## Background
A rental firm places robots in restaurants and needs a self-driving delivery robot that carries dishes on three open trays between kitchen and tables. Staff load it, choose a table and send it off. Units move from site to site, are knocked by chairs and trolleys, work on mopped floors and are repaired where they stand by the firm's technicians. The firm wants 2,000 a year.

## Goals
- Carry 10 kg on each tray, even with all of it at one end.
- Give each tray at least 280 x 340 mm of flat room and 150 mm of clear height.
- Drive at 1.2 m/s and, fully loaded on the level, stop within 700 mm.
- Run nine hours on a charge.
- Climb 5 degree ramps fully loaded and stand on them without power. Staff must be able to wheel away a robot that is switched off.
- Cross 12 mm thresholds fully loaded, on dry and wet floors.
- See people, low obstacles and steps down. When it creeps up to a table at 0.1 m/s, a touch on its front must stop it.
- Let one technician change the battery within ten minutes, with hand tools and the robot standing.

## Constraints
- Turn on the spot within a 560 mm circle, for 700 mm aisles.
- Stand no taller than 1,400 mm, with the trays between 400 and 1,000 mm above the floor.
- Weigh no more than 60 kg empty, so that two people can lift it.
- Charge at the firm's docks. These touch the robot's rear with two contacts, 126 and 158 mm above the floor, and supply 29.2 V at 4 A.
- Take a level push of 120 N at the top without lasting damage.
- Keep a 250 ml drink, spilled below the trays, away from the electrics, and let it be wiped up.
- Have a stop control within reach from either end that works even if the software hangs.

---

## What the restaurant asks of the machine

I allow 50 kg for the empty robot, so it weighs 80 kg, or 785 N, loaded.

- **Ramp:** 785 x sin 5° = 68 N. With about 16 N of rolling drag, each of two driven 165 mm wheels needs 84 x 0.0825 / 2 = 3.5 N m.
- **Speed:** 1.2 m/s is 139 rpm at that wheel.
- **Stop:** at 1.2 m/s², 1.2² / 2.4 = 0.6 m.
- **Threshold:** an 80 mm caster meeting a 12 mm step needs a push of 1.02 times its load.
- **Energy:** 54 W for nine hours is 486 Wh.

## A round base under an open rack

| Choice | Option | At the brief's limits | Result |
|---|---|---|---|
| Plan | Square-cornered, 446 x 464 mm round tray and pillars | 644 mm diagonal, over the 560 circle | Rejected |
| | Round, 500 mm | Turns within 506 mm, stop button included | Chosen |
| Trays | One rear mast | 100 N near the front edge, 406 mm away: 41 N m on one root; rear closed | Rejected |
| | Two side pillars | 100 N x 183 mm = 18 N m, shared by two sides; both ends open | Chosen |
| Wheels | Sprung drive wheels, fixed casters | Tyre load stays 238 N at a step that asks 235 N: friction 0.99 | Rejected |
| | Drive wheel and front caster on a rocker | The step's push loads the tyres further: about 0.75, an estimate | Chosen |
| Drive | Geared motor with brake | Only 68 mm between its mount and the battery's guide posts | Rejected |
| | Hub motor | Motor and brake sit inside the wheel | Chosen |

The trays measure 380 x 446 mm. Bowed ends and R100 corners keep them inside the base's circle, so a tray never strikes what the base has cleared. Their rims stand at 482, 679 and 876 mm.

## Keeping grip without springs

On each side a 5 mm steel carrier rocks on a pivot 88 mm ahead of the axle, with the hub motor behind it and a caster in front. Rubber buffers end its travel at 3.5 degrees nose up and 7 down. The tyres carry 238 N of the loaded weight, so the 1.2 m/s² stop needs a friction of 80 x 1.2 / 238 = 0.40. With all trays loaded at the rear end they lose 294 x 183 / 263 x 60 / 148 = 83 N, and it needs 0.62.

The pivots are also the body's front support. Further back, the body would nod sooner in a stop; further forward, the tyres would carry less.

Each carrier clamps a ground sleeve that turns in two polymer bushes. Both bushes sit in one reamed bore, so they stay in line.

| Each wheel | Needed | Available |
|---|---|---|
| Ramp | 3.5 N m | 5 rated |
| Speed | 139 rpm | 180 rated |
| 12 mm step | 235 x 0.0825 / 2 = 9.7 N m | 10 peak |
| Holding on the ramp | 68 x 0.0825 / 2 = 2.8 N m | 4, spring-applied brake |

## Plates below, pillars above

Three steel plates form the chassis: base 4 mm, deck 5 mm, body plate 4 mm. Nine hexagon posts join the first two, and five of them also guide and stop the battery. The deck is thicker because the rear casters hang from it, behind its last posts.

The pillars are extruded boxes with wings for the trays and screw ports in their ends. A 120 N sideways push at the crossbar gives 60 N x 803 mm / 3,700 mm³ = 13 MPa in each, against a yield of about 170.

A tray loaded at its end puts about 139 N on one support peg. At 56 mm, over the peg's 7 mm radius, that pulls its M5 screw with 1.1 kN. Tightened to 4 kN, the joint starts to open at 4 x 2.0 = 8.0 N m, and the load makes 7.8, which leaves nothing for jolts, so the peg must be thicker.

## What 2,000 a year allows

| Pieces | Material | Process and what it asks |
|---|---|---|
| Skirts, side covers, liners, well, hatch, head frames, head top, rear face | ABS | Injection moulded; draft, 2.5 to 3 mm walls |
| Front face, lenses, sensor window | PC | Injection moulded |
| Contact block | PC-ABS V0 | Injection moulded |
| Trays | Aluminium 5052 | Drawn in one stroke from 2 mm sheet; shallow, rounded |
| Tray supports | Aluminium A380 | Die cast; pegs cored by a slide |
| Pillars | Aluminium 6063 | Own extrusion, sawn and drilled |
| Plates, carriers, shelves, gussets, battery strap | Steel S235 | Laser cut, folded where needed, zinc plated |
| Small brackets | Steel DC01 | Laser cut, most folded |
| Crossbar | Aluminium 5052 | Laser cut and folded |
| Posts, risers, pivot blocks | Aluminium 6061 | Cut from bar, drilled and tapped |
| Pivot sleeves | Stainless 303 | Turned and ground |
| Tray pads | Silicone | Die cut |
| Dock contacts | Brass | Laser cut, nickel plated |

Motors, casters, bushes, battery, computers, sensors and switches are bought.

## Seeing, touching and stopping

A lidar looks out of a slot round the front. A depth camera looks up under the table tops, and a range sensor looks down for steps and feet. A camera in the head reads labels on the ceiling.

The front skirt is the bumper. It slides 6 mm against four springs and trips two switches after 1.2 mm. From 0.1 m/s the robot needs another 0.1² / 2.4 = 4.2 mm, so 0.6 mm is left for delay. At full speed the other sensors must keep the way clear.

A stop key on top of the head can be reached from both ends; a second button sits at the rear. Each opens two loops, and each loop has its own watchdog and relay. Either alone cuts the drives and drops the brakes.

## Power, leads and spills

Eight lithium iron phosphate cells in series suit the dock's 29.2 V. The pack is 25.6 V and 20 Ah: 512 Wh. A twentieth stays in reserve to lift the brakes.

Motor leads bend freely between the hollow axle and a tie under the deck. The head's power climbs one pillar, its data and stop wires the other, through grommets. No lead shows outside.

Under the trays lies a closed basin with a trough at each end and foam round its rim. Overflow runs down the covers and off the skirts' sloping lip.

## Building and servicing it

1. Fit buffers, switches and both drive units to the base plate, then the posts.
2. Add the deck with its rear casters and lidar, then the boards.
3. Add the body plate with the pillars, then well, liners and tray supports.
4. Fit crossbar, head top, side covers and head frames.
5. Slide in the battery from the rear. Fit the rear skirt, then the front one.
6. Lay in the hatch and screw down the trays.

For a battery change, two screws free the rear skirt and two its strap. An unbolted motor drops out below with its lead.

## Check against the brief

- **10 kg at a tray's end:** missed in a stop and down a ramp. The body stays level up to 2.2 m/s² with centred loads and 1.48 with them 70 mm forward, so at 183 mm only up to 2.2 - 0.72 x 183 / 70 = 0.32, while the drives brake at 1.2 and a 5 degree ramp alone counts as 9.81 x sin 5° = 0.86. Pivots and front casters must be placed anew, also for grip; then to be tested.
- **Tray room:** met; the pads measure 322 x 406 mm, with at least 175 mm clear.
- **1.2 m/s:** met by the motors' rating.
- **Stop within 700 mm:** 600 mm calculated; to be tested.
- **Nine hours:** 512 x 0.95 / 54 = 9.0 h; the 54 W is to be tested. Nothing is left for the pack's ageing, so a larger one is needed.
- **Ramp:** met on torque, driving and holding; grip on a wet ramp is to be tested.
- **Wheeling away:** met while the reserve lasts, about 90 minutes of lifted brakes. A wholly flat robot needs the charger; this stays open until the brakes get a hand release or the firm, not yet asked, agrees.
- **12 mm threshold:** dry, to be tested, with 3% of torque to spare. Wet, missed: loaded, it can stick. The front casters must be larger, which lowers the push, but the present two stand 124 mm apart and each sweeps 120, so larger ones need a wider base and more height under the deck. Their size has to be worked out and tested wet.
- **Seeing obstacles and steps; touch stop at 0.1 m/s:** to be tested.
- **Battery change:** four screws; the time is to be tested.
- **Turning circle:** met, 506 mm.
- **Height:** met, 1,230 mm; tray rims 482 to 876 mm.
- **Mass:** met by estimate, 50 kg without cables.
- **Knocks by chairs and trolleys:** to be tested.
- **Dock:** met; contacts centred at 126 and 158 mm.
- **120 N push:** missed. The pillars stand it, but the empty robot can tip over backward at about 490 N x 135 / 1,230 = 54 N at the top. To stand, it needs 120 x 1,230 / 490 = 301 mm of footing on every side, but the turning circle allows 280: a base widened towards that circle, with feet inside its bumper, a lower head and low ballast must be worked out together. Whether they suffice is open, since feet that clear a threshold let the robot lean first, and ballast costs torque there and running time, which has none to spare. The model that follows has none of the changes asked for in these notes, and all of them hold up its release.
- **Spill:** about 0.3 litres a trough; sealing to be tested. Wiping up: met, through the 165 mm between rim and lowest tray.
- **Stop control:** reach met, 1,230 mm up and at most 306 mm in from either end; the cut-off is to be tested.

Weak spots, of which I accept all but the first two:

- Thresholds must be taken at about 0.3 m/s. By estimate the deck reaches yield at 0.5, and the robot drives at 1.2, so the deck must be stiffened behind its last posts.
- With a load far forward, a quick stop down a ramp or a loss of power at speed nods the body about 4 degrees on to its buffers; with all trays loaded at the front end, any full stop or the way down a ramp does. By estimate, so does a push of 38 N on the empty robot's head. This one can't stay: hot soup could spill on someone, so the body's weight must sit lower and ramps be taken more slowly, until neither a stop nor a ramp lifts the rear casters. That is to be calculated, then tested with full bowls.
- The body stands on two pivots and two rear casters, so on a badly twisted floor a rear caster can come light.
- While the bumper is pressed the robot stands until staff free it.
- Changing a side cover means taking off trays, skirts and head frames first.

design.py (build123d, millimetres) builds the pieces and their assembly, and ends with product, the parts list, where each made piece names the folder of its shop programs. Its other words: bodies: what moves as one, the first standing still; joins: how the copies of a body hold; joints: a tree, each at 0 in the pose drawn; stops: copies that meet at the end of a range; followers: pushed along until they touch; rolls: how it runs on the floor; springs: their two ends; cables: drawn only; order: each copy with the way it comes from, and how far; show: about six seconds of the product at work; along: threaded on before the wire is fixed; bends: pressed aside as the other moves; carries: the load of its use; yearly: how many are made in a year; spec: the ratings, loads, sizes and flows of such a product; drives: what moves each axis; tools: tool points with their payload; tolerances: datums, sizes and fits that matter, by piece. Part 1 of 3:

FILE: design.py
"""Restaurant delivery robot: a round two-wheel base, two pillars, three lit trays and a bridge head. The front is -y."""

import math
from functools import cache

from build123d import *


# ---------------------------------------------------------------- skin
WALL, GLOSS_WALL, SEAM = 3, 2.5, 0.4
BASE_R, SKIRT_Z, WAIST_Z, WAIST_GAP = 250, 25, 280, 1.6
LIP_R, LIP_FALL, FIN_T, FIN_H, FIN_LAP = 239.5, 5, 0.5, 6, 2.4  # the skirts' lip sheds outward, and a strip on its edge laps behind the covers
SLOT_FLOOR, SLOT_TOP, FLOOR_RISE, ROOF_FALL = 194, 232, 1.5, 1
SLOT_BACK, SLOT_END = (45, -148), (270, -30)
SCOOP_Z, SCOOP_TILT, SCOOP_R, SCOOP_CENTRE = 163, 48, 88, 247
EYE_UP, EYE_PITCH, EYE_D = 16, 27, 9
WINDOW_Z, WINDOW_W, WINDOW_H = 254, 52, 24
DIMPLE_Z = 140
LUGS, LUG_DRAFT = [(-218, -80), (-40, -224), (40, -224), (218, -80)], 0.55
LOW_LUGS, KEEPERS, SKIRT_LAP = LUGS[::3], [(-80, -212), (80, -212)], 12
STUD_D = 7  # the skirts hang on the heads of M4 cap screws
BUMPER_TRAVEL, BUMPER_X, BUMPER_Y, BUMPER_SCREWS, PLUNGER_OUT, PLUNGER_UP = 6, 182, -129, 20, 22, 5  # the front skirt is the bumper
RETURN_X, RETURN_Y, RETURN_D, RETURN_WIRE, RETURN_COILS, RETURN_L, RETURN_FREE = 166, -138, 9, 0.7, 10, 35, 47  # its four springs
TONGUE_L, TONGUE_W, TONGUE_GRIP, SPIGOT_L = 22, 6.2, 6.8, 6  # each is held by a tongue of its plate, and found by a spigot of the skirt
PANEL_Y, PANEL_Z, PANEL_W, PANEL_H, PANEL_PITCH, SWITCH_PITCH = 232, 232, 136, 64, 44, 28
KEYWAY_W, KEYWAY_OUT = 3.2, 13  # the key recess of a 22.3 mm hole to IEC 60947-5-1
LATCH_Y, LATCH_Z, LATCH_SCREWS = 244, 56, 20  # where the rear skirt is screwed to the battery strap
DOCK_Y, DOCK_Z, DOCK_W, DOCK_H = 236, 142, 100, 60
CONTACT_W, CONTACT_H, CONTACT_T, CONTACT_PITCH, CONTACT_SCREWS, CONTACT_SINK, BLOCK_T = 80, 14, 4, 32, 56, 9, 7
TERMINAL_D, TERMINAL_L = 8, 12

BODY_R, COVER_TOP, COVER_EDGE, COVER_CORNER, COVER_DRAFT = 245, 1197, 13, 36, 2
RIM_X, PILLAR_Y, FLARE_Z, CROWN_R = 212, 106, 680, 900
U_EDGE = [(0, 306), (85, 307), (135, 314), (164, 329), (183, 356), (196, 402), (203, 455), (209, 560), (RIM_X, 760)]

LINER_X, LINER_FLAT, LINER_LOW, LINER_TOP = 192, 62, 452, 1010
LINER_ROWS = [(440, 170, 130), (556, 73, 114), (672, 55, 108), (788, 52, 107), (904, 52, 107), (1020, 52, 107)]  # z, flare radius, half depth
TRAY_Z, TRAY_PITCH, TRAYS = 482, 197, 3
TRAY_LEVELS = [TRAY_Z + k * TRAY_PITCH for k in range(TRAYS)]
LENS_UP, LENS_L, LENS_H, LENS_FLANGE = 21, 100, 18, 1.5
COVER_SCREW_Y, COVER_SCREW_X, COVER_SCREW_Z = 90, 205, [TRAY_LEVELS[0] - 5, TRAY_LEVELS[1] - 5, 973]
LINER_SCREW_Z, PILLAR_SCREW_Z = [560, 770, 995], 1055
APRON_Y, APRON_Z, APRON_T, APRON_SCREWS, APRON_LAP = 218, 289.5, 2.2, (112, 448), 8  # the shelves by which the covers are screwed to the well
SPEAKER_Z, SPEAKER_D, SPEAKER_EARS, SPEAKER_T = 955, 40, 52, 9
GRILLE_PANEL, GRILLE_SINK = 54, 0.6

WELL_ROWS = [(0, 301, 0, 306, 242), (80, 303, 85, 307, 227), (128, 316, 135, 314, 201), (156, 336, 164, 329, 178),
             (174, 363, 183, 356, 158), (186, 405, 196, 402, 138), (192, 455, 203, 455, 122), (194, 490, 206, 490, 118)]  # x, z in the middle; x, z, y at the rim
MOUND_TOP = 341
MOUND_ROWS = [(276, 168, 167, 136), (296, 163, 165, 128), (311, 155, 162, 118), (323, 142, 157, 103), (333, 126, 147, 84), (MOUND_TOP, 108, 128, 64)]  # z, half width, half depth, corner
TROUGH_Z, TROUGH_W, TROUGH_L, TROUGH_R, TROUGH_DRAFT = 281, 270, 420, 84, 8  # the floor on which the mound stands, behind the rim
HATCH_W, HATCH_L, HATCH_R = 196, 234, 56
WELL_SCREWS, CUP_D, CUP_DRAFT, WASHER_T, SEAL_T, SEAL_GAP = (110, 186), 10.5, 1.5, 1, 2, 1.4

HEAD_LOW, HEAD_WIDEST, CHIN_Y, CHIN_R, ARCH_R, HEAD_DRAFT = 1073, 1075, 85, 150, 28, 1
HEAD_ROWS = [(0, 142, 1226, 600), (27, 142, 1226, 600), (54, 141, 1226, 600), (81, 139, 1226, 620), (108, 136, 1225.5, 680),
             (135, 131, 1224, 800), (162, 123, 1217, 1100), (189, 113, 1204, 2000), (216, 103, 1194, 5000)]  # x, half depth, top, radius of the front
HEAD_CORNER = 34
GLOSS_LOW, GLOSS_TIP, GLOSS_HIGH = (117, 1087), (171, 1181), (140, 1213)
SCREEN_Y, SCREEN_Z, SCREEN_TILT, SCREEN_W, SCREEN_H = -133, 1148, 7, 154, 86
DISPLAY_W, DISPLAY_H, DISPLAY_T, GASKET_T = 165, 100, 11, 1
FACE_SCREWS, FACE_BOSS = (226, 38), 12
KEY_Y, KEY_W, KEY_L = -56, 52, 26
SKY_Y, SKY_D, TOP_SCREWS = 12, 48, (96, 104)
FRAME_SCREWS = (110, 58)
CHIN_WELL, CHIN_WELL_D = (99, -130, 1085), 6  # blind, with no screws in them

TRAY_W, TRAY_L, TRAY_END_R, TRAY_CORNER = 380, 446, 560, 100  # its corners lie 5 inside the bumper
TRAY_T, TRAY_H, TRAY_DIP, TRAY_LEDGE, TRAY_LIP = 2, 11, 6, 20, 9
TRAY_SCREWS, PAD_T = (304, 158), 2

# ---------------------------------------------------------------- running gear
# On each side a carrier rocks on a pivot between the drive wheel and a front caster; the rear casters hang from the deck.
# The pivots are the body's front support, and lie so far ahead that it stays level in a stop: up to 2.2 m/s2 with 30 kg centred,
# 1.48 with them 70 forward, and 1.45 with 10 kg alone at the top tray's front end. The drives brake at 1.2 m/s2, and at 0.5 down a 5 degree ramp (1.35 in all).
# With a load so far forward, a quick stop down the ramp or a loss of power at speed still nods the body about 4 degrees, on to the rubber stops.
# Loaded, the front casters need 235 N to mount a 12 mm step, and the motors give 242; the tyres grip for it from rest at a friction of 0.75, at 0.3 m/s at 0.65.
WHEEL_D, TYRE_W, TRACK, MOTOR_PCD = 165, 45, 360, 36
AXLE_Z, MOTOR_X = WHEEL_D / 2, TRACK / 2 - 40
CASTER_D, CASTER_H, CASTER_TRAIL, CASTER_SCREWS, CASTER_ROOM = 80, 111, 20, 45, 70
FRONT_CASTER, REAR_CASTER = (62, -168), (98, 155)
PIVOT_Y, PIVOT_Z, NOSE_UP, NOSE_DOWN = -88, 96, 3.5, 7
PIVOT_W, PIVOT_TOP, PIVOT_SCREWS, PIVOT_DOWELS, DOWEL_D, DOWEL_L, DOWEL_PLAY, DOWEL_POSITION = 40, 106, 24, 26, 5, 12, 0.12, 0.08
BUSH_D, BUSH_TIGHT, BUSH_L, BUSH_FLANGE, END_FLOAT = 14, 0.08, 12, 1, 0.4
SLEEVE_D, SLEEVE_PLAY, SLEEVE_BORE, SLEEVE_L = 12, 0.06, 8.2, PIVOT_W + 2 * BUSH_FLANGE + END_FLOAT
CARRIER_T, CARRIER_LOW, CARRIER_FRONT, CARRIER_REAR, CHEEK_LOW, CHEEK_L, PIVOT_HOLE, LEAD_SLOT = 5, 57, -185, 48, 80, 32, 8.1, 10
NECK_W, NECK_R, NOSE_R, WEB_BEVEL = 32, 10, 20, 30
PIVOT_X, CHEEK_X = MOTOR_X - CARRIER_T - SLEEVE_L / 2, MOTOR_X - 2 * CARRIER_T - SLEEVE_L
STOP_D, STOP_H, STOP_STUD, STOP_Y, CUSHION = 20, 15, 6, (40, -147), (150, -180)
SHELF_T, SHELF_W, SHELF_L, SHELF_SCREWS = 3, 66, 60, (94, 36)

# ---------------------------------------------------------------- frame
PLATE_Z, PLATE_T, PLATE_R = 30, 4, 243
DECK_Z, DECK_T, DECK_R = 181, 5, 236  # the deck also carries the rear casters, behind its last posts
BODY_Z, BODY_T, BODY_WINDOW = 270, 4, (250, 150)
PLATE_TOP, DECK_TOP, BODY_TOP = PLATE_Z + PLATE_T, DECK_Z + DECK_T, BODY_Z + BODY_T
OUTER_POSTS, GUIDE_POSTS, STOP_POST, POST_AF = (350, 224), [(58.5, 2), (58.5, 84)], (0, -109), 14  # the inner five guide and stop the battery
RISER_X, RISER_Y, RISER_AF = 185, 52, 18
UPRIGHT_X, UPRIGHT_T, UPRIGHT_W, WING_T, WING_Y, WING_HOLE_Y, PORT_Y, PORT_DEPTH = 208, 24, 60, 5, 48, 40, 21, 20
PORT_X = UPRIGHT_X + UPRIGHT_T / 2
GUSSET_T, GUSSET_HOLES, PEG_DOWN, PEG_D, PEG_L, SUPPORT_T = 3, [300, 360], 11, 14, 25, 3
CROSSBAR_Z, CROSSBAR_T, CROSSBAR_Y, CROSSBAR_H = HEAD_LOW + WALL + 1.2, 3, 75, 40
BRACKET_T, BRACKET_TOP, BRACKET_W, BRACKET_SCREWS, BRACKET_SCREW_Z = 2, 1200, 120, 80, 1104
DECK_HOLES, GROMMET_D = [(104, -84), (-104, -84)], 32
PILLAR_HOLES, PILLAR_GROMMET_D = [(PORT_X, 0), (-PORT_X, 0)], 15
TIE_HOLE, TIE_UP, MOTOR_TIES, HEAD_TIES = 4.8, 20, [(98, -52), (-98, -52)], [(182, 0), (-182, 0)]

# ---------------------------------------------------------------- electrics
BATTERY_W, BATTERY_L, BATTERY_H, BATTERY_SOCKET_X, BATTERY_SOCKET_Z = 100, 200, 140, 34, 150
STRAP_W, STRAP_T, STRAP_LIP, STRAP_SCREWS, FOAM_T = 40, 3, 50, [(0, 122), (0, 215)], 3
LIDAR_Y, LIDAR_Z, LIDAR_W, LIDAR_SCREWS, STAND_SCREWS, STAND_T = -183, 150, 50, 40, (86, 28), 2
CAMERA_T, CAMERA_BACK, CAMERA_SCREWS, CAMERA_FEET = 12, 15.5, 50, [(-24, 134), (24, 134)]
RANGE_Y, RANGE_SCREWS, RANGE_DIP = -222, 24, 22
DRIVER_Y, DRIVER_SCREWS = -54, (142, 70)
BOARD_T = 1.6
CONTROL_Y, CONTROL_Z, CONTROL_SIZE, CONTROL_SCREWS = 52, DECK_Z + 10, (100, 64), (72, 54)
POWER_Y, POWER_Z, POWER_SIZE, POWER_SCREWS, POWER_PROP = 151, CONTROL_Z, (230, 92), (218, 80), (4, 8)
LIGHT_X, LIGHT_SIZE, LIGHT_SCREWS = 202, (152, 22), 112
HAT_TOP, HAT_L, HAT_SCREWS, COMPUTER_SCREWS = 222, 74, (80, 92), (70, 50)
ANDROID_Z, ANDROID_SCREWS = CROSSBAR_Z + 8, (90, 60)
# Sockets on the boards, from each board's middle.
POWER_SOCKETS = {"battery": (12, 33), "drives": (-78, 33), "head": (87, 18), "key": (-92, 8), "enable": (-92, -3), "computer": (87, -12), "controller": (67, -39),
                 "switch": (15, 8), "stop": (3, -8), "release": (6, -36), "dock": (-32, -27), "socket": (-32, -38),
                 "left brake": (108, -16), "right brake": (-108, -16), "left bumper": (108, -28), "right bumper": (-108, -28)}
CONTROL_SOCKETS = {"supply": (43, 11), "computer": (43, -6), "left lights": (43, -17), "right lights": (-43, 14), "drives": (-40, -14)}
LIGHT_SOCKETS = {"in": 64, "out": 71}

# ---------------------------------------------------------------- holes
CLEAR = {3: 3.4, 4: 4.5, 5: 5.5, 6: 6.6}
CLINCH_M4, CLINCH_M5, STANDOFF_M3 = 5.4, 6.4, 4.2
PILOT, BOSS_D = 2.3, 6.5  # for 2.9 tapping screws

LOW = (Align.CENTER, Align.CENTER, Align.MIN)
HIGH = (Align.CENTER, Align.CENTER, Align.MAX)
CUT, KEEP = Mode.SUBTRACT, Mode.INTERSECT
X, Y, Z = Vector(1, 0, 0), Vector(0, 1, 0), Vector(0, 0, 1)
SIDES = [Location(), Rot(0, 0, 180)]  # left and right, or front and rear


def tan(degrees):
    return math.tan(math.radians(degrees))


def grid(size, y=0):
    """The four corners of a pattern about (0, y)."""
    return [(i * size[0] / 2, y + j * size[1] / 2) for i in (-1, 1) for j in (-1, 1)]


def both_ends(points):
    """Points of the front, then the same turned to the rear."""
    return [*points, *((-x, -y) for x, y in points)]


def mirrored(points):
    """A half outline, followed by its mirror image."""
    return [*points, *((-x, y) for x, y in points[::-1] if x)]


def both_sides(points):
    """Points of the left, then their mirror images on the right."""
    return [*points, *((-x, y) for x, y in points)]


def moved_left(points, by):
    """The points of an open line, each side moved to its left."""
    ways = [(Vector(b) - Vector(a)).normalized() for a, b in zip(points, points[1:])]
    mitres = [(a + b) / (1 + a.dot(b)) for a, b in zip(ways[:1] + ways, ways + ways[-1:])]
    return [(x - by * m.Y, y + by * m.X) for (x, y), m in zip(points, mitres)]


def facing(at, way):
    """The place at a point whose z points along way."""
    return Plane(at, z_dir=way).location


def pin(at, way, d, length, draft=0.0):
    """A round boss or hole that starts at a point with diameter d, and widens by its draft along way."""
    if draft:
        return Solid.make_cone(d / 2, d / 2 + length * tan(draft), length, Plane(at, z_dir=way))
    return Solid.make_cylinder(d / 2, length, Plane(at, z_dir=way))


def folded(plane, points, t):
    """The section of a folded sheet: points are the corners of its right-hand face, and the inside radius is t."""
    other = moved_left(points, t)
    with BuildSketch() as section:
        Polygon(*points, *other[::-1], align=None)
        for k in range(1, len(points) - 1):
            turns_left = (Vector(points[k]) - Vector(points[k - 1])).cross(Vector(points[k + 1]) - Vector(points[k])).Z > 0
            for corner, radius in ((points[k], 2 * t if turns_left else t), (other[k], t if turns_left else 2 * t)):
                fillet(section.vertices().sort_by_distance(corner)[0], radius)
    return plane * (section.sketch if section.face().normal_at().Z > 0 else -section.face())


SCOOP = Plane((0, -BASE_R, SCOOP_Z), x_dir=X, z_dir=Z.rotate(Axis.X, SCOOP_TILT))
EYES = Plane(SCOOP.from_local_coords((0, EYE_UP, 0)), x_dir=X, z_dir=SCOOP.z_dir)
FACE = Plane((0, SCREEN_Y, SCREEN_Z), x_dir=X, z_dir=Z.rotate(Axis.X, 90 - SCREEN_TILT))
FACE_HOLES = [FACE.from_local_coords((u, v, -FACE_BOSS)) for u, v in grid(FACE_SCREWS)]
CAMERA_SEAT = EYES.offset(-CAMERA_BACK)
CAMERA_KNEE = CAMERA_SEAT.from_local_coords((0, -14, 0))
CASTERS = both_sides([FRONT_CASTER]) + both_sides([REAR_CASTER])
POSTS = [*grid(OUTER_POSTS), *both_sides(GUIDE_POSTS), STOP_POST]
STOPS = both_sides([(MOTOR_X - CARRIER_T / 2, y) for y in STOP_Y]) + both_sides([CUSHION])
BLOCK_SCREWS, BLOCK_DOWELS = [(0, s * PIVOT_SCREWS / 2) for s in (-1, 1)], [(s * PIVOT_DOWELS / 2, 0) for s in (-1, 1)]
BLOCK_HOLES, DOWEL_HOLES = (both_sides([(PIVOT_X + u, PIVOT_Y + v) for u, v in points]) for points in (BLOCK_SCREWS, BLOCK_DOWELS))
SHELF_HOLES = [(x + u, y + v) for x, y in CASTERS[2:] for u, v in grid(SHELF_SCREWS)]
RISERS = grid((2 * RISER_X, 2 * RISER_Y))
PORTS = grid((2 * PORT_X, 2 * PORT_Y))
MOTOR_HOLES = [tuple(Vector(MOTOR_PCD / 2, 0).rotate(Axis.Z, 45 + 90 * k))[:2] for k in range(4)]
CASTER_HOLES = [(x + u, y + v) for x, y in CASTERS for u, v in grid((CASTER_SCREWS, CASTER_SCREWS))]
BUMPERS = [(BUMPER_X, BUMPER_Y), (-BUMPER_X, BUMPER_Y)]
BUMPER_HOLES = [(x + s * BUMPER_SCREWS / 2, y) for x, y in BUMPERS for s in (-1, 1)]
RETURN_SEATS = both_sides([(RETURN_X, RETURN_Y)])
RETURNS = [Vector(x, y, z + PLATE_T / 2) for z in (PLATE_Z, BODY_Z) for x, y in RETURN_SEATS]
STUD_PLAY = BUMPER_TRAVEL + 1  # a blow ends on the plates' rims, before the lugs reach their studs
STUD_HOLE = STUD_D + STUD_PLAY
FRONT_SEAM, REAR_SEAM = SEAM / 2 + BUMPER_TRAVEL, SEAM / 2  # the gap between the skirts is the bumper's stroke
SUPPORT_LEVELS = [z - TRAY_DIP - TRAY_T for z in TRAY_LEVELS]
PEGS = [(s * WING_HOLE_Y, z - PEG_DOWN) for z in SUPPORT_LEVELS for s in (-1, 1)]
LINER_SCREWS = [(s * WING_HOLE_Y, z) for z in LINER_SCREW_Z for s in (-1, 1)]
PILLAR_SCREWS = [(s * WING_HOLE_Y, PILLAR_SCREW_Z) for s in (-1, 1)]
APRON_HALF = APRON_T / 2 + APRON_SCREWS[0] / 2 * tan(LUG_DRAFT)  # half a shelf's thickness at its screw
GUSSET_SCREWS = [(s * WING_HOLE_Y, z) for z in GUSSET_HOLES for s in (-1, 1)]
COVER_SCREWS = [(s * COVER_SCREW_Y, z) for z in COVER_SCREW_Z for s in (-1, 1)]
LENS_LEVELS = [z + LENS_UP for z in TRAY_LEVELS]
LIGHT_HOLES = [(s * LIGHT_SCREWS / 2, z) for z in LENS_LEVELS for s in (-1, 1)]
SPEAKER_HOLES = [(s * SPEAKER_EARS / 2, SPEAKER_Z) for s in (-1, 1)]
CONTACT_HOLES = grid((CONTACT_SCREWS, CONTACT_PITCH), DOCK_Z)
TERMINALS = [(0, DOCK_Z + s * CONTACT_PITCH / 2) for s in (-1, 1)]
POWER_HOLES = [*grid(POWER_SCREWS), POWER_PROP]  # the fifth bears the push on the main fuse and the plugs
POWER_SEATS = [(x, POWER_Y + y) for x, y in POWER_HOLES]
LATCH_HOLES = [(s * LATCH_SCREWS / 2, LATCH_Z) for s in (-1, 1)]
SWITCH_Z, RELEASE_Z = PANEL_Z + SWITCH_PITCH / 2, PANEL_Z - SWITCH_PITCH / 2
PANEL_HOLES = [(-PANEL_PITCH, PANEL_Z, 16), (PANEL_PITCH, SWITCH_Z, 16), (PANEL_PITCH, RELEASE_Z, 16), (0, PANEL_Z, 22)]  # charge socket, power switch, brake release, stop button


# ================================================================ skirt
@cache
def drum(inset):
    """The base's outside, or with an inset the room in it, under the lip at the waist."""
    r = BASE_R - inset
    with BuildPart() as body:
        with BuildSketch(Plane.YZ) as half:
            if inset:
                Polygon((0, 0), (r, 0), (r, WAIST_Z - 3.9), (LIP_R, WAIST_Z - 3.1), (LIP_R, WAIST_Z + 9), (0, WAIST_Z + 9), align=None)
            else:
                lip = [(x, WAIST_Z + (BODY_R - x) * tan(LIP_FALL)) for x in (r, LIP_R - 2)]
                Polygon((0, SKIRT_Z), (r, SKIRT_Z), *lip, (0, lip[1][1]), align=None)
                low, high = half.vertices().group_by(Axis.X)[-1].sort_by(Axis.Y)
                fillet(high, 4)
                chamfer(half.vertices().sort_by_distance(low)[0], 1)
        revolve(axis=Axis.Z)
    return body.part


def lidar_slot(grow):
    """The slot round the front: its floor and roof close in toward a V-shaped back wall."""
    with BuildPart() as slot:
        with BuildSketch(Plane.YZ):
            floor, roof = SLOT_FLOOR - grow, SLOT_TOP + grow
            Polygon((-BASE_R - 30, floor - 30 * tan(FLOOR_RISE)), (0, floor + BASE_R * tan(FLOOR_RISE)),
                    (0, roof - BASE_R * tan(ROOF_FALL)), (-BASE_R - 30, roof + 30 * tan(ROOF_FALL)), align=None)
        extrude(amount=300, both=True)
        with BuildSketch() as plan:
            back = moved_left([(-SLOT_END[0], SLOT_END[1]), (-SLOT_BACK[0], SLOT_BACK[1]), SLOT_BACK, SLOT_END], grow)
            Polygon((back[0][0], -BASE_R - 20), (back[-1][0], -BASE_R - 20), *back[::-1], align=None)
            fillet(plan.vertices().sort_by_distance((0, SLOT_BACK[1]))[:2], 40 - grow)
        extrude(amount=WAIST_Z, mode=KEEP)
        fillet([e for e in slot.edges() if e.center().Y > SLOT_BACK[1] - 1 and abs(e.center().X) < 250 and abs((e % 0.5).Z) < 0.5], 10 + grow)
    return slot.part


def scoop(grow):
    """The upturned scoop in front of the depth camera."""
    with BuildPart() as hollow:
        add(pin((0, -205, SCOOP_CENTRE), -Y, 2 * (SCOOP_R + grow - 40 * tan(10)), 60, 10))
        split(bisect_by=SCOOP.offset(-grow), keep=Keep.TOP)
        split(bisect_by=Plane.XY.offset(SLOT_FLOOR + 15), keep=Keep.BOTTOM)
    return hollow.part


def recess(y, z, w, h, grow):
    """A flat sunken panel in the rear."""
    with BuildPart() as hollow:
        with BuildSketch(Plane((0, y - grow, z), x_dir=X, z_dir=Y)):
            RectangleRounded(w + 2 * grow, h + 2 * grow, 10 + grow)
        extrude(amount=35, taper=-3)
    return hollow.part


def blade(x, y, z, w, t, length):
    """A rib or lug whose tip is w x t at a point; it thickens toward the front."""
    with BuildPart() as rib:
        with BuildSketch(Plane.XZ.offset(-y)):
            with Locations((x, z)):
                Rectangle(w, t)
        extrude(amount=length, taper=-LUG_DRAFT)
    return rib.part


def spigot(seat):
    """It comes to a point, which finds a spring that is 2.5 off its line."""
    with BuildPart() as point:
        for back, w, h in ((SPIGOT_L, 1.4, 2), (0, 1.7, 7)):
            with BuildSketch(Plane.XZ.offset(RETURN_L - back - seat.Y)):
                with Locations((seat.X, seat.Z)):
                    Rectangle(w, h)
        loft()
    return point.part


def skirt_lugs(sprung):
    """Drawn for the front. Four forks lie on the body plate, astride its studs. Two lugs lie under the base plate: the rear skirt's are forks too,
    so that it draws off once its two screws are out; the sprung skirt's are pierced, and their studs keep it on.
    Tilted, the sprung skirt bears on its forks and on two keepers under the body plate, 140 apart: it would take a friction of 0.57 to jam it."""
    rail, tip, length, slot = 0.42, 10, 70, STUD_D / 2 + 0.7
    t, off = WALL - rail - 2 * tip * tan(LUG_DRAFT), (WALL + rail) / 2
    with BuildPart() as lugs:
        for x, y, z, away in [(x, y, BODY_TOP, 1) for x, y in LUGS] + [(x, y, PLATE_Z, -1) for x, y in LOW_LUGS if not sprung]:
            add(blade(x, y + tip, z + away * off, 19, t, length))
            with BuildSketch(Plane.XY.offset(z)):
                with Locations([(x + s * 7, y) for s in (-1, 1)]):
                    Polygon(*mirrored([(1, tip - length), (0.4, 5)]), align=None)
            extrude(amount=away, dir=Z)
            with BuildSketch(Plane.XY.offset(z)):
                with Locations((x, y + 0.4 - (STUD_PLAY + 0.6) * sprung)):
                    Circle(slot)
                    Polygon(*mirrored([(slot, 0), (slot + 20 * tan(2), 20)]), align=None)
            extrude(amount=away * 2 * WALL, dir=Z, mode=CUT)
        if sprung:
            add([blade(x, y + tip, PLATE_Z - off - 0.6, STUD_HOLE + 8, t, length) for x, y in LOW_LUGS])
            add([blade(x, y, BODY_Z - off - 0.6, 15, t, 30) for x, y in KEEPERS])
            for seat in RETURNS:  # a shoulder and a spigot for each spring
                add([blade(seat.X, seat.Y - RETURN_L, seat.Z, 2, 11, 16), spigot(seat)])
            add([blade(x, y - PLUNGER_OUT, PLATE_TOP + PLUNGER_UP, 10, 2, 30) for x, y in BUMPERS])  # these press the switches
            add([pin((x, CAMERA_KNEE.Y, z), -Y, 6, 12, 0.6) for x, z in CAMERA_FEET])  # the depth camera rides with the skirt, close behind its eyes
        else:
            middle, high = (SKIRT_Z + WAIST_Z - 3) / 2, WAIST_Z - SKIRT_Z - 9
            for s in (-1, 1):  # a lap behind the bumper's edge shuts the gap
                add([blade(s * (BASE_R - 4.8), SKIRT_LAP, middle, 1.4, high, 60), blade(s * (BASE_R - 3.6), -REAR_SEAM, middle, 2.4, high, 40)])
        Cylinder(BASE_R - 2.5, WAIST_Z, align=LOW, mode=KEEP)
    return lugs.part


@cache
def front_skirt_body():
    with BuildPart() as body:
        add(drum(0))
        add(lidar_slot(0), mode=CUT)
        mouth = [e for e in body.edges() if SLOT_FLOOR - 1 < e.center().Z < SLOT_TOP + 1 and (e @ 0.5).Y < 0 and math.hypot((e @ 0.5).X, (e @ 0.5).Y) > BASE_R - 0.01]
        fillet(mouth, 3)
        add(scoop(0), mode=CUT)
        with Locations((0, -BASE_R - 7.4, DIMPLE_Z)):
            Sphere(8, mode=CUT)
    return body.part


def make_front_skirt(drilled=True):
    with BuildPart() as room:
        add(drum(WALL))
        add([lidar_slot(WALL), scoop(WALL)], mode=CUT)
    with BuildPart() as skirt:
        add(front_skirt_body())
        add(room.part, mode=CUT)
        split(bisect_by=Plane.XZ.offset(FRONT_SEAM), keep=Keep.TOP)
        add(skirt_lugs(sprung=True))
        add([pin((x, CAMERA_KNEE.Y, z), -Y, PILOT + 0.15, 8.6, -0.6) for x, z in CAMERA_FEET], mode=CUT)
        with BuildSketch(Plane.XY.offset(DECK_TOP)):  # the lidar's notch
            r = LIDAR_W / 2 + 4
            with Locations((0, LIDAR_Y - BUMPER_TRAVEL)):
                Circle(r)
                Polygon(*mirrored([(r, 0), (r + 66 * tan(1), 66)]), align=None)
        extrude(amount=SLOT_TOP - 4 - DECK_TOP, mode=CUT)
        with BuildSketch(Plane.XZ.offset(BASE_R - 8)):
            with Locations((0, WINDOW_Z)):
                SlotOverall(WINDOW_W, WINDOW_H)
        extrude(amount=10, mode=CUT)
        if drilled:
            add([pin(EYES.from_local_coords((k * EYE_PITCH, 0, 1)), -EYES.z_dir, EYE_D, WALL + 2) for k in (-1, 0, 1)], mode=CUT)
            add([pin((x, y - STUD_PLAY / 2, SKIRT_Z), Z, STUD_HOLE, 2 * WALL) for x, y in LOW_LUGS], mode=CUT)
    return skirt.part


@cache
def rear_skirt_body(inset):
    with BuildPart() as body:
        add(drum(inset).rotate(Axis.Z, 180))
        add([recess(PANEL_Y, PANEL_Z, PANEL_W, PANEL_H, inset), recess(DOCK_Y, DOCK_Z, DOCK_W, DOCK_H, inset), recess(LATCH_Y, LATCH_Z, LATCH_SCREWS + 24, 24, inset)], mode=CUT)
    return body.part


def make_rear_skirt():
    with BuildPart() as skirt:
        add(rear_skirt_body(0))
        add(rear_skirt_body(WALL), mode=CUT)
        split(bisect_by=Plane.XZ.offset(-REAR_SEAM), keep=Keep.BOTTOM)
        add(skirt_lugs(sprung=False).rotate(Axis.Z, 180))
        add([pin((x, PANEL_Y, z), -Y, d + 0.3, WALL) for x, z, d in PANEL_HOLES], mode=CUT)
        add([pin((x, DOCK_Y, z), -Y, CLEAR[4], WALL) for x, z in CONTACT_HOLES], mode=CUT)
        add([pin((x, DOCK_Y, z), -Y, TERMINAL_D + 1, WALL) for x, z in TERMINALS], mode=CUT)
        add([pin((x, LATCH_Y, z), -Y, CLEAR[4], WALL) for x, z in LATCH_HOLES], mode=CUT)
        with Locations((0, PANEL_Y, PANEL_Z)):
            Box(KEYWAY_OUT, WALL, KEYWAY_W, align=(Align.MIN, Align.MAX, Align.CENTER), mode=CUT)
        with BuildSketch(Plane.XZ.offset(-BASE_R - 1)):  # vents on both sides of the dock contacts
            with Locations([(s * 85, DOCK_Z + 10 * k) for s in (-1, 1) for k in range(-2, 3)]):
                SlotOverall(36, 4)
        extrude(amount=30, mode=CUT)
    return skirt.part


def make_waist_seal(seam):
    """Drawn for the front. It stands on the edge of the skirt's lip, 2.5 clear behind the covers, so that it adds no friction to the bumper.
    As the skirt goes on it folds under them, and springs up again behind their drip edge."""
    with BuildPart() as seal:
        with BuildSketch(Plane.XY.offset(WAIST_Z + WAIST_GAP + FIN_LAP)):
            Circle(LIP_R)
            Circle(LIP_R - FIN_T, mode=CUT)
        extrude(amount=-FIN_H)
        split(bisect_by=Plane.XZ.offset(seam), keep=Keep.TOP)
    return seal.part


def window_body(radius, grow=0):
    """The sensor window's oval, from its face at that radius inward."""
    with BuildPart() as body:
        with BuildSketch(Plane.XZ.offset(BASE_R - 15)):
            with Locations((0, WINDOW_Z)):
                SlotOverall(WINDOW_W + 2 * grow, WINDOW_H + 2 * grow)
        extrude(amount=20)
        Cylinder(radius, WAIST_Z, align=LOW, mode=KEEP)
    return body.part


def make_sensor_window():
    inside = BASE_R - WALL
    with BuildPart() as window:
        add([window_body(BASE_R - 1, -0.2), window_body(inside, 4)])
        Cylinder(inside - 1.5, WAIST_Z, align=LOW, mode=CUT)
        add(window_body(BASE_R - 2.6, -1.8), mode=CUT)
    return window.part


def make_contact_block():
    """Lies on z = 0; the two contacts sit on its face, over four hollow bosses, and their terminals pass through it freely."""
    holes = grid((CONTACT_SCREWS, CONTACT_PITCH))
    with BuildPart() as block:
        with BuildSketch():
            RectangleRounded(DOCK_W - 1, DOCK_H - 1, 9.5)
        extrude(amount=BLOCK_T, taper=2)
        with BuildSketch():
            RectangleRounded(DOCK_W - 5, DOCK_H - 5, 7.5)
        extrude(amount=BLOCK_T - 2, taper=2, mode=CUT)
        add([pin((x, y, 0), Z, 8, BLOCK_T - 1, 1) for x, y in holes])
        add([pin((x, y, 0), Z, CLEAR[4], BLOCK_T, 0.6) for x, y in holes], mode=CUT)
        add([pin((x, z - DOCK_Z, 0), Z, TERMINAL_D + 1, BLOCK_T, 0.6) for x, z in TERMINALS], mode=CUT)
    return block.part


# ================================================================ pillars and well
@cache
def cover_body(inset):
    """The white body's left half: a cylinder cut to the pillar's side outline, with a rounded edge."""
    grow = RIM_X * tan(COVER_DRAFT) - inset
    y, top, crown = PILLAR_Y + grow, COVER_TOP + grow, CROWN_R + grow
    with BuildPart() as body:
        with BuildSketch(Plane.YZ) as side:
            with BuildLine():
                shoulder = top - crown + math.sqrt(crown**2 - y**2)
                edge = Line((y, shoulder), (y, FLARE_Z))
                sweep_out = JernArc(edge @ 1, edge % 1, 1500 - grow, 8.5)
                hip = JernArc(sweep_out @ 1, sweep_out % 1, 110 - grow, 62)
                tail = PolarLine(hip @ 1, 90, direction=hip % 1)
                mirror([edge, sweep_out, hip, tail], Plane.YZ)
                end = tail @ 1
                Polyline(end, (end.X, 200 - inset), (-end.X, 200 - inset), (-end.X, end.Y))
                ThreePointArc((y, shoulder), (0, top), (-y, shoulder))
            make_face()
            fillet(side.vertices().group_by(Axis.Y)[-1], COVER_CORNER + grow)
        extrude(amount=260, dir=X, taper=COVER_DRAFT)
        Cylinder(BODY_R - inset, 1300, rotation=(0, 0, 180), align=LOW, mode=KEEP)
        rim = [e for e in body.edges() if abs(math.hypot((e @ 0.5).X, (e @ 0.5).Y) - BODY_R + inset) < 0.01 and (e @ 0.5).Z > 300 and (e @ 0.5).X > 5]
        fillet(rim, COVER_EDGE - inset)
    return body.part


def cover_rib(x, y, z, w, t, length):
    """A rib whose tip is w x t at a point; it thickens toward the pillar."""
    return blade(y, -x, z, w, t, length).rotate(Axis.Z, 90)


def make_side_cover(drilled=True):
    low, seam = WAIST_Z + WAIST_GAP, SEAM / 2
    seats = [(COVER_SCREW_X + GLOSS_WALL, y, z) for y, z in COVER_SCREWS] + [(UPRIGHT_X + WING_T, y, z) for y, z in PILLAR_SCREWS]
    with BuildPart() as bosses:
        add([pin(seat, X, BOSS_D, 30, 0.6) for seat in seats])
        add([cover_rib(seam, s * (APRON_Y + 20), APRON_Z, 40, APRON_T, 130) for s in (-1, 1)])  # each end is screwed to the well by a shelf
        with BuildSketch(Plane.YZ):  # a ledge stiffens the lower edge
            Polygon((BODY_R - 9, APRON_Z - 0.7), (BODY_R - 2, APRON_Z - 1.4), (BODY_R - 2, APRON_Z + 1.4), (BODY_R - 9, APRON_Z + 0.7), align=None)
        revolve(axis=Axis.Z)
        split(bisect_by=Plane.YZ.offset(APRON_LAP + 2), keep=Keep.TOP)
        # The front end laps behind the other cover from the well's seal down to the waist's: what creeps into the seam drips outside both.
        foot, head = low + FIN_LAP + 1.2, U_EDGE[0][1] - WALL - 0.8
        add([cover_rib(x, inside - BODY_R, (foot + head) / 2, t, head - foot, length) for x, inside, t, length in ((-APRON_LAP, 4.2, 1.6, 56), (seam, 3, 2, 30))])
        Cylinder(BODY_R - WALL / 2, 1300, align=LOW, mode=KEEP)
    with BuildPart() as cover:
        add(cover_body(0))
        add(cover_body(WALL), mode=CUT)
        with BuildSketch(Plane.XZ):  # the U
            with BuildLine():
                Spline(*U_EDGE, tangents=((1, 0), (0, 1)))
                Polyline(U_EDGE[-1], (RIM_X, 1300), (-20, 1300), (-20, U_EDGE[0][1]), U_EDGE[0])
            make_face()
        extrude(amount=300, both=True, mode=CUT)
        split(bisect_by=Plane.XY.offset(low), keep=Keep.TOP)
        with BuildSketch(Plane.YZ):  # bevelled inside to a drip edge
            Polygon((BODY_R - 1, low), (BODY_R - 1, low - 1), (BODY_R - WALL - 1, low - 1), (BODY_R - WALL - 1, low + 4.5), align=None)
        revolve(axis=Axis.Z, mode=CUT)
        split(bisect_by=Plane.YZ.offset(seam), keep=Keep.TOP)  # the two covers meet in a hairline under the U
        add(bosses.part)
        add([pin(seat, X, PILOT + 0.15, 15.5, -0.6) for seat in seats], mode=CUT)
        if drilled:
            add([pin((x, y, APRON_Z - 3), Z, CLEAR[3], 6) for x, y in grid(APRON_SCREWS) if x > 0], mode=CUT)
    return cover.part


@cache
def liner_body(inset):
    """All that lies behind the left liner's face, which is flat in the middle and flares to the cover's edge."""
    x = LINER_X + inset
    with BuildPart() as body:
        for z, radius, y in LINER_ROWS:
            r, y = radius - inset, y + inset / 3
            end = x + r - math.sqrt(r**2 - (y - LINER_FLAT) ** 2)
            with BuildSketch(Plane.XY.offset(z)):
                with BuildLine():
                    Line((x, -LINER_FLAT), (x, LINER_FLAT))
                    for s in (1, -1):
                        TangentArc((x, s * LINER_FLAT), (end, s * y), tangent=(0, s))
                    Polyline((end, y), (260 + inset, y + 4), (260 + inset, -y - 4), (end, -y))
                make_face()
        loft()
    return body.part


def liner_cups(d, depth):
    return [pin((COVER_SCREW_X + depth, y, z), -X, d, 16 + depth, 1) for y, z in COVER_SCREWS]


def grille_panel():
    """The shallow sunken square round the speaker's grille."""
    with BuildPart() as panel:
        with BuildSketch(Plane.YZ.offset(LINER_X + GRILLE_SINK)):
            with Locations((0, SPEAKER_Z)):
                RectangleRounded(GRILLE_PANEL, GRILLE_PANEL, 7)
        extrude(amount=-2, taper=-20)
    return panel.part


def make_liner():
    back = LINER_X + WALL
    with BuildPart() as cups:
        add(liner_cups(10.5, GLOSS_WALL))
        add(liner_body(WALL / 2), mode=KEEP)
    with BuildPart() as liner:
        add(liner_body(0))
        add(liner_body(WALL), mode=CUT)
        add(cover_body(WALL + SEAM), mode=KEEP)
        split(bisect_by=Plane.XY.offset(LINER_LOW), keep=Keep.TOP)
        split(bisect_by=Plane.XY.offset(LINER_TOP), keep=Keep.BOTTOM)
        add(cups.part)
        add([*liner_cups(6.4, 0), grille_panel()], mode=CUT)
        add([pin((COVER_SCREW_X - 1, y, z), X, 3.2, 5) for y, z in COVER_SCREWS], mode=CUT)
        for x, holes in ((UPRIGHT_X, LINER_SCREWS), (LIGHT_X, LIGHT_HOLES), (LIGHT_X, SPEAKER_HOLES)):  # bosses on the back
            add([pin((x, y, z), -X, 6, x - back + 1, 0.6) for y, z in holes])
            add([pin((x, y, z), -X, PILOT + 0.15, min(x - back + 0.8, 11), -0.6) for y, z in holes], mode=CUT)
        with BuildSketch(Plane.YZ.offset(LINER_X - 1)):
            with Locations([(0, z) for z in LENS_LEVELS]):
                SlotOverall(LENS_L, LENS_H)
            with Locations(PEGS):
                Circle(PEG_D / 2 + 0.7)
            with Locations([(5 * (i + j / 2), SPEAKER_Z + 4.33 * j) for i in range(-3, 4) for j in range(-3, 4) if abs(i + j) < 4]):  # speaker grille
                Circle(1.25)
        extrude(amount=WALL + 1.5, mode=CUT)
    return liner.part


def make_lens():
    """Its flange lies on z = 0, behind the liner; its rim stands on the light board."""
    deep = LIGHT_X - LINER_X - WALL
    with BuildPart() as lens:
        with BuildSketch():
            SlotOverall(LENS_L - 0.2, LENS_H - 0.2)
        extrude(amount=WALL + 1, taper=2.5)
        fillet(lens.edges().group_by(Axis.Z)[-1], 1)
        with BuildSketch():
            SlotOverall(LENS_L + 4, LENS_H + 4)
        extrude(amount=-LENS_FLANGE)
        with BuildSketch():
            SlotOverall(LENS_L + 0.6, LENS_H + 0.6)
        extrude(amount=-deep, taper=1)
        with BuildSketch(Plane.XY.offset(-deep)):
            SlotOverall(LENS_L - 2.8, LENS_H - 2.8)
        extrude(amount=deep + WALL - 0.8, taper=2.5, mode=CUT)
    return lens.part


@cache
def well_air(depth):
    """The air over the well's face, or over a surface that depth below it: a U that opens toward its ends and a sunken floor, less the mound."""
    with BuildPart() as floor:
        with BuildSketch(Plane.XY.offset(TROUGH_Z - depth)):
            RectangleRounded(TROUGH_W + 1.8 * depth, TROUGH_L + 1.8 * depth, TROUGH_R + 0.9 * depth)
        extrude(amount=MOUND_TOP - TROUGH_Z + depth, taper=-TROUGH_DRAFT)
        fillet(floor.edges().group_by(Axis.Z)[0], 5 + depth)
    with BuildPart() as mound:
        for (_, x, y, r), (end, z) in zip(MOUND_ROWS, moved_left([(y, z) for z, _, y, _ in MOUND_ROWS], depth)):
            with BuildSketch(Plane.XY.offset(z)):
                RectangleRounded(2 * (x + end - y), 2 * end, r + end - y)
        loft()
        with BuildSketch(Plane.XY.offset(MOUND_TOP - WALL - depth)):  # the hatch's recess
            RectangleRounded(HATCH_W + 2 * depth, HATCH_L + 2 * depth, HATCH_R + depth)
        extrude(amount=WALL + 1, mode=CUT)
    with BuildPart() as air:
        for k in range(-6, 7):
            y = k * (42 - depth / 6)
            half = [(x0 + (x1 - x0) * (y / rim) ** 4, z0 + (z1 - z0) * (y / rim) ** 4) for x0, z0, x1, z1, rim in WELL_ROWS]
            points = moved_left([*((-x, z) for x, z in half[:0:-1]), *half], -depth)
            with BuildSketch(Plane.XZ.offset(y)):
                with BuildLine():
                    Spline(*points)
                    Polyline(points[-1], (points[-1][0], 520 - depth), (points[0][0], 520 - depth), points[0])
                make_face()
        loft()
        add(floor.part)
        add(mound.part, mode=CUT)
    return air.part


def well_cups(d, z):
    return [pin((x, y, z), Z, d, MOUND_TOP - WALL - 1 - BODY_TOP + 2 * (z - BODY_TOP), CUP_DRAFT) for x, y in grid(WELL_SCREWS)]


@cache
def well_room(inset):
    """All that lies so far inside both covers' faces, and as far from the liners' lower edges as from the covers' backs."""
    with BuildPart() as room:
        add(cover_body(inset))
        split(bisect_by=Plane.XY.offset(LINER_LOW + WALL - inset), keep=Keep.BOTTOM)
        mirror(about=Plane.YZ)
    return room.part


def make_well():
    """A closed basin with a trough of 0.3 litres at each end, which is wiped out. What overflows runs down the covers and off the skirts' lip, outside the waist seals."""
    feet = [(x, y, APRON_Z + APRON_HALF) for x, y in grid(APRON_SCREWS)]
    with BuildPart() as well:
        add(well_air(WALL))
        add(well_room(WALL + SEAL_GAP), mode=KEEP)
        add([pin(foot, Z, 6, 30, 0.6) for foot in feet])  # bosses for the covers
        add(well_air(0), mode=CUT)
        add([pin(foot, Z, PILOT + 0.15, 11, -0.6) for foot in feet], mode=CUT)
        add(well_cups(CUP_D + 4.5, BODY_TOP))
        add(well_cups(CUP_D, BODY_TOP + WALL), mode=CUT)
        add([pin((x, y, BODY_TOP), Z, CLEAR[4], WALL) for x, y in grid(WELL_SCREWS)], mode=CUT)
    return well.part


def make_well_seal():
    """A sponge strip on the front half of the well's rim, which the covers and the liners squeeze by 30%."""
    with BuildPart() as seal:
        add(well_air(WALL))
        add(well_room(WALL + SEAL_GAP - SEAL_T), mode=KEEP)
        add(well_room(WALL + SEAL_GAP), mode=CUT)
        add(well_air(0), mode=CUT)
        split(bisect_by=Plane.XZ, keep=Keep.TOP)
    return seal.part


def make_hatch():
    with BuildPart() as hatch:
        with BuildSketch():
            RectangleRounded(HATCH_W - 1.6, HATCH_L - 1.6, HATCH_R - 0.8)
            with Locations((0, HATCH_L / 2)):  # a notch to lift it by
                SlotOverall(36, 24, mode=CUT)
        extrude(amount=WALL)
        plug = CUP_D + 2 * (MOUND_TOP - 2 * WALL - BODY_TOP) * tan(CUP_DRAFT) - 0.4  # four hollow plugs drop into the well's screw cups
        add([pin((x, y, 0), -Z, plug, 6, -CUP_DRAFT) for x, y in grid(WELL_SCREWS)])
        add([pin((x, y, 0), -Z, plug - 3.6, 6, 1) for x, y in grid(WELL_SCREWS)], mode=CUT)
    return hatch.part


# ================================================================ head
@cache
def head_body(inset, draft=0):
    """The bridge's outside: lofted across the robot through rounded sections, deepest and highest in the middle. A draft ridges it at the seam."""
    rows = [*((-r[0], *r[1:]) for r in HEAD_ROWS[:0:-1]), *HEAD_ROWS]
    with BuildPart() as body:
        for k, (x, depth, top, front) in enumerate(rows):
            before, after = rows[max(k - 1, 0)], rows[min(k + 1, len(rows) - 1)]
            depth, top = (v - inset * math.hypot(1, (after[i] - before[i]) / (after[0] - before[0])) for i, v in ((1, depth), (2, top)))
            wide = lambda z: depth - front + math.sqrt(front**2 - (z - HEAD_WIDEST) ** 2)
            low, shoulder = LINER_TOP - 15 - inset, top - wide(top) ** 2 / (2 * CROWN_R)
            with BuildSketch(Plane.YZ.offset(x)) as section:
                with BuildLine():
                    Line((-wide(low), low), (wide(low), low))
                    for s in (1, -1):
                        ThreePointArc((s * wide(low), low), (s * depth, HEAD_WIDEST), (s * wide(shoulder), shoulder))
                        if draft:
                            TangentArc((0, top), (s * wide(shoulder), shoulder), tangent=(s, -tan(draft)))
                    if not draft:
                        ThreePointArc((wide(shoulder), shoulder), (0, top), (-wide(shoulder), shoulder))
                make_face()
                fillet(section.vertices().filter_by_position(Axis.Y, shoulder - 0.01, shoulder + 0.01), HEAD_CORNER - inset)
        loft()
    return body.part


@cache
def arch(grow):
    """The front half of the opening under the head: it carries on the liners' flare and turns up into a chin."""
    with BuildPart() as air:
        with BuildSketch(Plane.XY.offset(LINER_TOP - 60)):
            with BuildLine():
                side = Line((LINER_X + grow - (LINER_FLAT + 10) * tan(HEAD_DRAFT), 10), (LINER_X + grow, -LINER_FLAT))
                flare = JernArc(side @ 1, side % 1, LINER_ROWS[-1][1] - grow, 56)
                tail = IntersectingLine(flare @ 1, flare % 1, Edge.make_line((0, -165), (500, -165)))
                mirror([side, flare, tail], Plane.YZ)
                for end in (side @ 0, tail @ 1):
                    Line(end, (-end.X, end.Y))
            make_face()
        extrude(amount=250, dir=Z)
        with BuildSketch(Plane.YZ):
            with BuildLine():
                roof = Line((20, HEAD_LOW + grow - 20 * tan(HEAD_DRAFT)), (-CHIN_Y, HEAD_LOW + grow + CHIN_Y * tan(HEAD_DRAFT)))
                chin = JernArc(roof @ 1, roof % 1, CHIN_R - grow, -38)
                Polyline(chin @ 1, ((chin @ 1).X, 900), (20, 900), roof @ 0)
            make_face()
        extrude(amount=400, both=True, mode=KEEP)
        fillet([e for e in air.edges() if (e @ 0.5).Z > HEAD_LOW - 2 and abs((e @ 0.5).X) > 150 and abs((e % 0.5).Z) < 0.7], ARCH_R + grow)
    return air.part


def gloss_edge(z):
    """Half the width of the glossy covers at a height: their edge runs straight from the chin over the shoulder."""
    (x0, z0), (x1, z1) = GLOSS_LOW, GLOSS_TIP
    return x0 + (x1 - x0) * (z - z0) / (z1 - z0)


def face_outline(grow):
    """The six-sided face, drawn out square to the screen."""
    corners = [FACE.to_local_coords(Vector(x, y, z)) for (x, z), y in ((GLOSS_LOW, -137), (GLOSS_TIP, -116), (GLOSS_HIGH, -112))]
    with BuildPart() as prism:
        with BuildSketch(FACE.offset(20)) as outline:
            Polygon(*mirrored([(c.X, c.Y) for c in corners]), align=None)
            fillet(outline.vertices().group_by(Axis.Y)[0], 50)
            fillet(outline.vertices().group_by(Axis.Y)[-1], 20)
            fillet(outline.vertices().filter_by(lambda v: abs(v.X) > GLOSS_TIP[0] - 1), 3)
            if grow:
                offset(amount=grow)
        extrude(amount=-80)
    return prism.part


def frame_cups(d, depth):
    """Cups in the frame that take the face's bosses; their floors lie parallel to the screen."""
    with BuildPart() as cups:
        add([pin(p + Y * 6, -Y, d, 30, 2) for p in FACE_HOLES])
        split(bisect_by=FACE.offset(-FACE_BOSS - depth), keep=Keep.TOP)
    return cups.part


def chin_wells(wall):
    """Two small wells in the chin, under the face's corners."""
    x, y, z = CHIN_WELL
    return [pin((s * x, y + wall, z), -Y, CHIN_WELL_D + 2 * wall, 15, HEAD_DRAFT) for s in (-1, 1)]

def make_head_frame(drilled=True):
    # Its draft leaves a faint ridge where the two frames meet
    with BuildPart() as room:
        add(head_body(WALL, HEAD_DRAFT))
        add([arch(WALL), frame_cups(15, GLOSS_WALL), *chin_wells(2)], mode=CUT)
    with BuildPart() as frame:
        add(head_body(0, HEAD_DRAFT))
        with BuildSketch(Plane.XY.offset(LINER_TOP + SEAM)):
            with Locations((0, -SEAM / 2)):
                Rectangle(2 * (RIM_X - SEAM), 200, align=(Align.CENTER, Align.MAX))
        extrude(amount=250, mode=KEEP)
        add([arch(0), frame_cups(10, 0), *chin_wells(0)], mode=CUT)
        add(room.part, mode=CUT)
        with BuildSketch(Plane.XZ.offset(-5)):  # open behind the face and under the glossy top
            x, low, high, gap = DISPLAY_W / 2 + 14, SCREEN_Z - DISPLAY_H / 2 - 7, GLOSS_TIP[1] - 4, 1.7
            Polygon(*mirrored([(x, low), (x, high), (gloss_edge(high) + gap, high), (gloss_edge(1240) + gap, 1240)]), align=None)
        extrude(amount=170, taper=0.55, mode=CUT)
        add([pin(p - Y * 2, Y, 3.8, 7) for p in FACE_HOLES], mode=CUT)
        if drilled:
            add([pin((s * FRAME_SCREWS[0], -FRAME_SCREWS[1], HEAD_LOW), Z, CLEAR[4], 6) for s in (-1, 1)], mode=CUT)
    return frame.part


GLOSS_OUT, GLOSS_IN = -GLOSS_WALL - 0.1, -0.1


def screen_pocket(depth):
    with BuildPart() as pocket:
        with BuildSketch(FACE.offset(-depth)):
            RectangleRounded(DISPLAY_W + 3 + depth, DISPLAY_H - 4 + depth, 4 + depth / 2)
        extrude(amount=14, taper=-35)
    return pocket.part


def make_face_cover(screen):
    with BuildPart() as room:
        add(head_body(GLOSS_IN))
        if screen:
            add(screen_pocket(GLOSS_WALL), mode=CUT)
            with BuildSketch(FACE.offset(-8)):  # ribs that locate the display
                with Locations(grid((DISPLAY_W + 2.1, 50))):
                    Rectangle(1.5, 16)
                with Locations(grid((100, DISPLAY_H + 2.1))):
                    Rectangle(16, 1.5)
            extrude(amount=14, taper=-0.6, mode=CUT)
        add([pin(p, FACE.z_dir, 6, FACE_BOSS + 5, 0.6) for p in FACE_HOLES], mode=CUT)
    with BuildPart() as face:
        add(head_body(GLOSS_OUT))
        add(face_outline(0), mode=KEEP)
        add(room.part, mode=CUT)
        add([pin(p, FACE.z_dir, PILOT + 0.15, 9.6, -0.6) for p in FACE_HOLES], mode=CUT)
        if screen:
            add(screen_pocket(0), mode=CUT)
            with BuildSketch(FACE.offset(1)):
                RectangleRounded(SCREEN_W, SCREEN_H, 1)
            extrude(amount=-5, mode=CUT)
    return face.part


def make_front_face():
    return make_face_cover(screen=True)


def make_rear_face():
    return make_face_cover(screen=False)


SKY_Z = HEAD_ROWS[0][2] + 1.2  # the seat of the ceiling camera's glass


def make_head_top():
    with BuildPart() as room:
        add(head_body(GLOSS_IN))
        add([pin((x, y, BRACKET_TOP), Z, 5.6, 30, 0.6) for x, y in grid(TOP_SCREWS)], mode=CUT)
    with BuildPart() as top:
        add(head_body(GLOSS_OUT))
        with BuildSketch(Plane.XZ):
            Polygon(*mirrored([(gloss_edge(z), z) for z in (GLOSS_TIP[1] + 3, 1240)]), align=None)
        extrude(amount=170, both=True, mode=KEEP)
        add([side * face_outline(SEAM) for side in SIDES], mode=CUT)
        add(room.part, mode=CUT)
        add([pin((x, y, BRACKET_TOP), Z, PILOT + 0.15, 11, -0.6) for x, y in grid(TOP_SCREWS)], mode=CUT)
        with BuildSketch(Plane.XY.offset(BRACKET_TOP)):
            with Locations((0, KEY_Y)):
                SlotOverall(KEY_W + 1, KEY_L + 1)
            with Locations((0, SKY_Y)):
                Circle(SKY_D / 2 - 3)
        extrude(amount=40, mode=CUT)
        add(pin((0, SKY_Y, SKY_Z), Z, SKY_D + 1, 5), mode=CUT)
    return top.part


# ================================================================ trays
def tray_plan(w, l, corner):
    """Straight sides, bowed ends and round corners."""
    end_r = TRAY_END_R - (TRAY_L - l) / 2
    with BuildSketch() as plan:
        Rectangle(w, l + 10)
        for s in (1, -1):
            with Locations((0, s * (l / 2 - end_r))):
                Circle(end_r, mode=KEEP)
        fillet(plan.vertices(), corner)
    return plan.sketch


@cache
def tray_body(inset, height=TRAY_H):
    """All under the tray's upper face, whose rim is z = 0, or under a face that much lower."""
    ramp = inset * tan(20)
    with BuildPart() as dip:
        floor = tray_plan(TRAY_W - 2 * (TRAY_LEDGE + 7 - ramp), TRAY_L - 2 * (TRAY_LIP + 9 - ramp), TRAY_CORNER - 30 + ramp)
        extrude(Pos(0, 0, -TRAY_DIP - inset) * floor, amount=TRAY_DIP + 3, taper=-50)
        fillet(dip.edges().group_by(Axis.Z)[0], 4 + inset)
    with BuildPart() as body:
        extrude(Pos(0, 0, -height) * tray_plan(TRAY_W - 2 * inset, TRAY_L - 2 * inset, TRAY_CORNER - inset), amount=height - inset)
        add(dip.part, mode=CUT)
        fillet(body.faces().sort_by(Axis.Z)[-1].edges(), 6 - inset)
    return body.part


def make_tray():
    with BuildPart() as tray:
        add(tray_body(0))
        add(tray_body(TRAY_T, TRAY_H + 1), mode=CUT)
        add([pin((x, y, 0), -Z, CLEAR[4], TRAY_H) for x, y in grid(TRAY_SCREWS)], mode=CUT)
    return tray.part


def make_tray_pad():
    with BuildPart() as pad:
        extrude(tray_plan(TRAY_W - 2 * (TRAY_LEDGE + 9), TRAY_L - 2 * (TRAY_LIP + 11), TRAY_CORNER - 32), amount=PAD_T)
        add([pin((x, y, 0), Z, 9, PAD_T) for x, y in grid(TRAY_SCREWS)], mode=CUT)
    return pad.part


def support_body(inset):
    """The tray support's shell, open below; its top, on which the tray lies, is z = 0."""
    x, y = TRAY_SCREWS[0] / 2, TRAY_SCREWS[1] / 2
    with BuildPart() as body:
        with BuildSketch(Plane.XY.offset(-PEG_DOWN)) as plan:
            Polygon((x - 11, -y - 11), (x + 10, -y - 11), (x + 33, -56), (x + 33, 56), (x + 10, y + 11), (x - 11, y + 11), align=None)
            fillet(plan.vertices(), 8)
            if inset:
                offset(amount=-inset)
        extrude(amount=PEG_DOWN - inset, taper=3)
        fillet(body.edges().group_by(Axis.Z)[-1], 1 if inset else 2)
    return body.part


def peg_cores():
    return [pin((UPRIGHT_X, s * WING_HOLE_Y, -PEG_DOWN), -X, 3.8, 14, -2.5) for s in (-1, 1)]


def make_tray_support(drilled=True):
    x, y = TRAY_SCREWS[0] / 2, TRAY_SCREWS[1] / 2
    with BuildPart() as ribs:  # two behind each peg, deepest where they meet it
        with BuildSketch(Plane.YZ.offset(x - 9)):
            with Locations([(s * WING_HOLE_Y + k * 4.5, -8.5) for s in (-1, 1) for k in (-1, 1)]):
                Trapezoid(3.6, 13, 87, rotation=180)
        extrude(amount=40.5)
        split(bisect_by=Plane((x + 27, 0, -15), z_dir=Z.rotate(Axis.Y, 8)), keep=Keep.TOP)
    with BuildPart() as support:
        add(support_body(0))
        add(support_body(SUPPORT_T), mode=CUT)
        add(ribs.part)
        fillet([e for e in support.edges().filter_by(Axis.X) if abs(e.center().Z + SUPPORT_T) < 0.01 and abs(abs(e.center().Y) - WING_HOLE_Y) < 7], 0.8)
        for s in (-1, 1):
            add(pin((x, s * y, -9), Z, 7.6, 7, 3))
            add(pin((UPRIGHT_X, s * WING_HOLE_Y, -PEG_DOWN), -X, PEG_D, PEG_L))
        add(peg_cores(), mode=CUT)
        with BuildSketch(Plane.XY.offset(3.5 - PEG_DOWN)):  # each peg's root is cored from below
            with Locations([(UPRIGHT_X - PEG_L, s * WING_HOLE_Y) for s in (-1, 1)]):
                SlotOverall(14, 4)
        extrude(amount=-PEG_D, taper=-3, mode=CUT)
        if drilled:
            for s in (-1, 1):
                add(pin((x, s * y, 0), -Z, 4, 9), mode=CUT)
                add([pin((UPRIGHT_X, s * WING_HOLE_Y, -PEG_DOWN), -X, d, depth) for d, depth in ((5, 12), (4.2, 15))], mode=CUT)
    return support.part


def holes(points, d):
    """A sketch of like holes."""
    with BuildSketch() as pattern:
        with Locations(points):
            Circle(d / 2)
    return pattern.sketch


def plate_rim():
    """Round, and cut back in front to the skirt's inside at the end of the bumper's stroke."""
    with BuildSketch() as rim:
        Circle(PLATE_R)
        with Locations((0, BUMPER_TRAVEL)):
            Circle(BASE_R - WALL, mode=KEEP)
        with Locations(RETURN_SEATS):  # a notch and a tongue for each bumper spring
            Rectangle(RETURN_D + 6, 60, align=(Align.CENTER, Align.MAX), mode=CUT)
            Polygon(*mirrored([(1.5, -TONGUE_L), (TONGUE_W / 2, 2 - TONGUE_L), (TONGUE_W / 2, -5), (TONGUE_GRIP / 2, -3), (TONGUE_GRIP / 2, 0)]), align=None)
    return rim.sketch
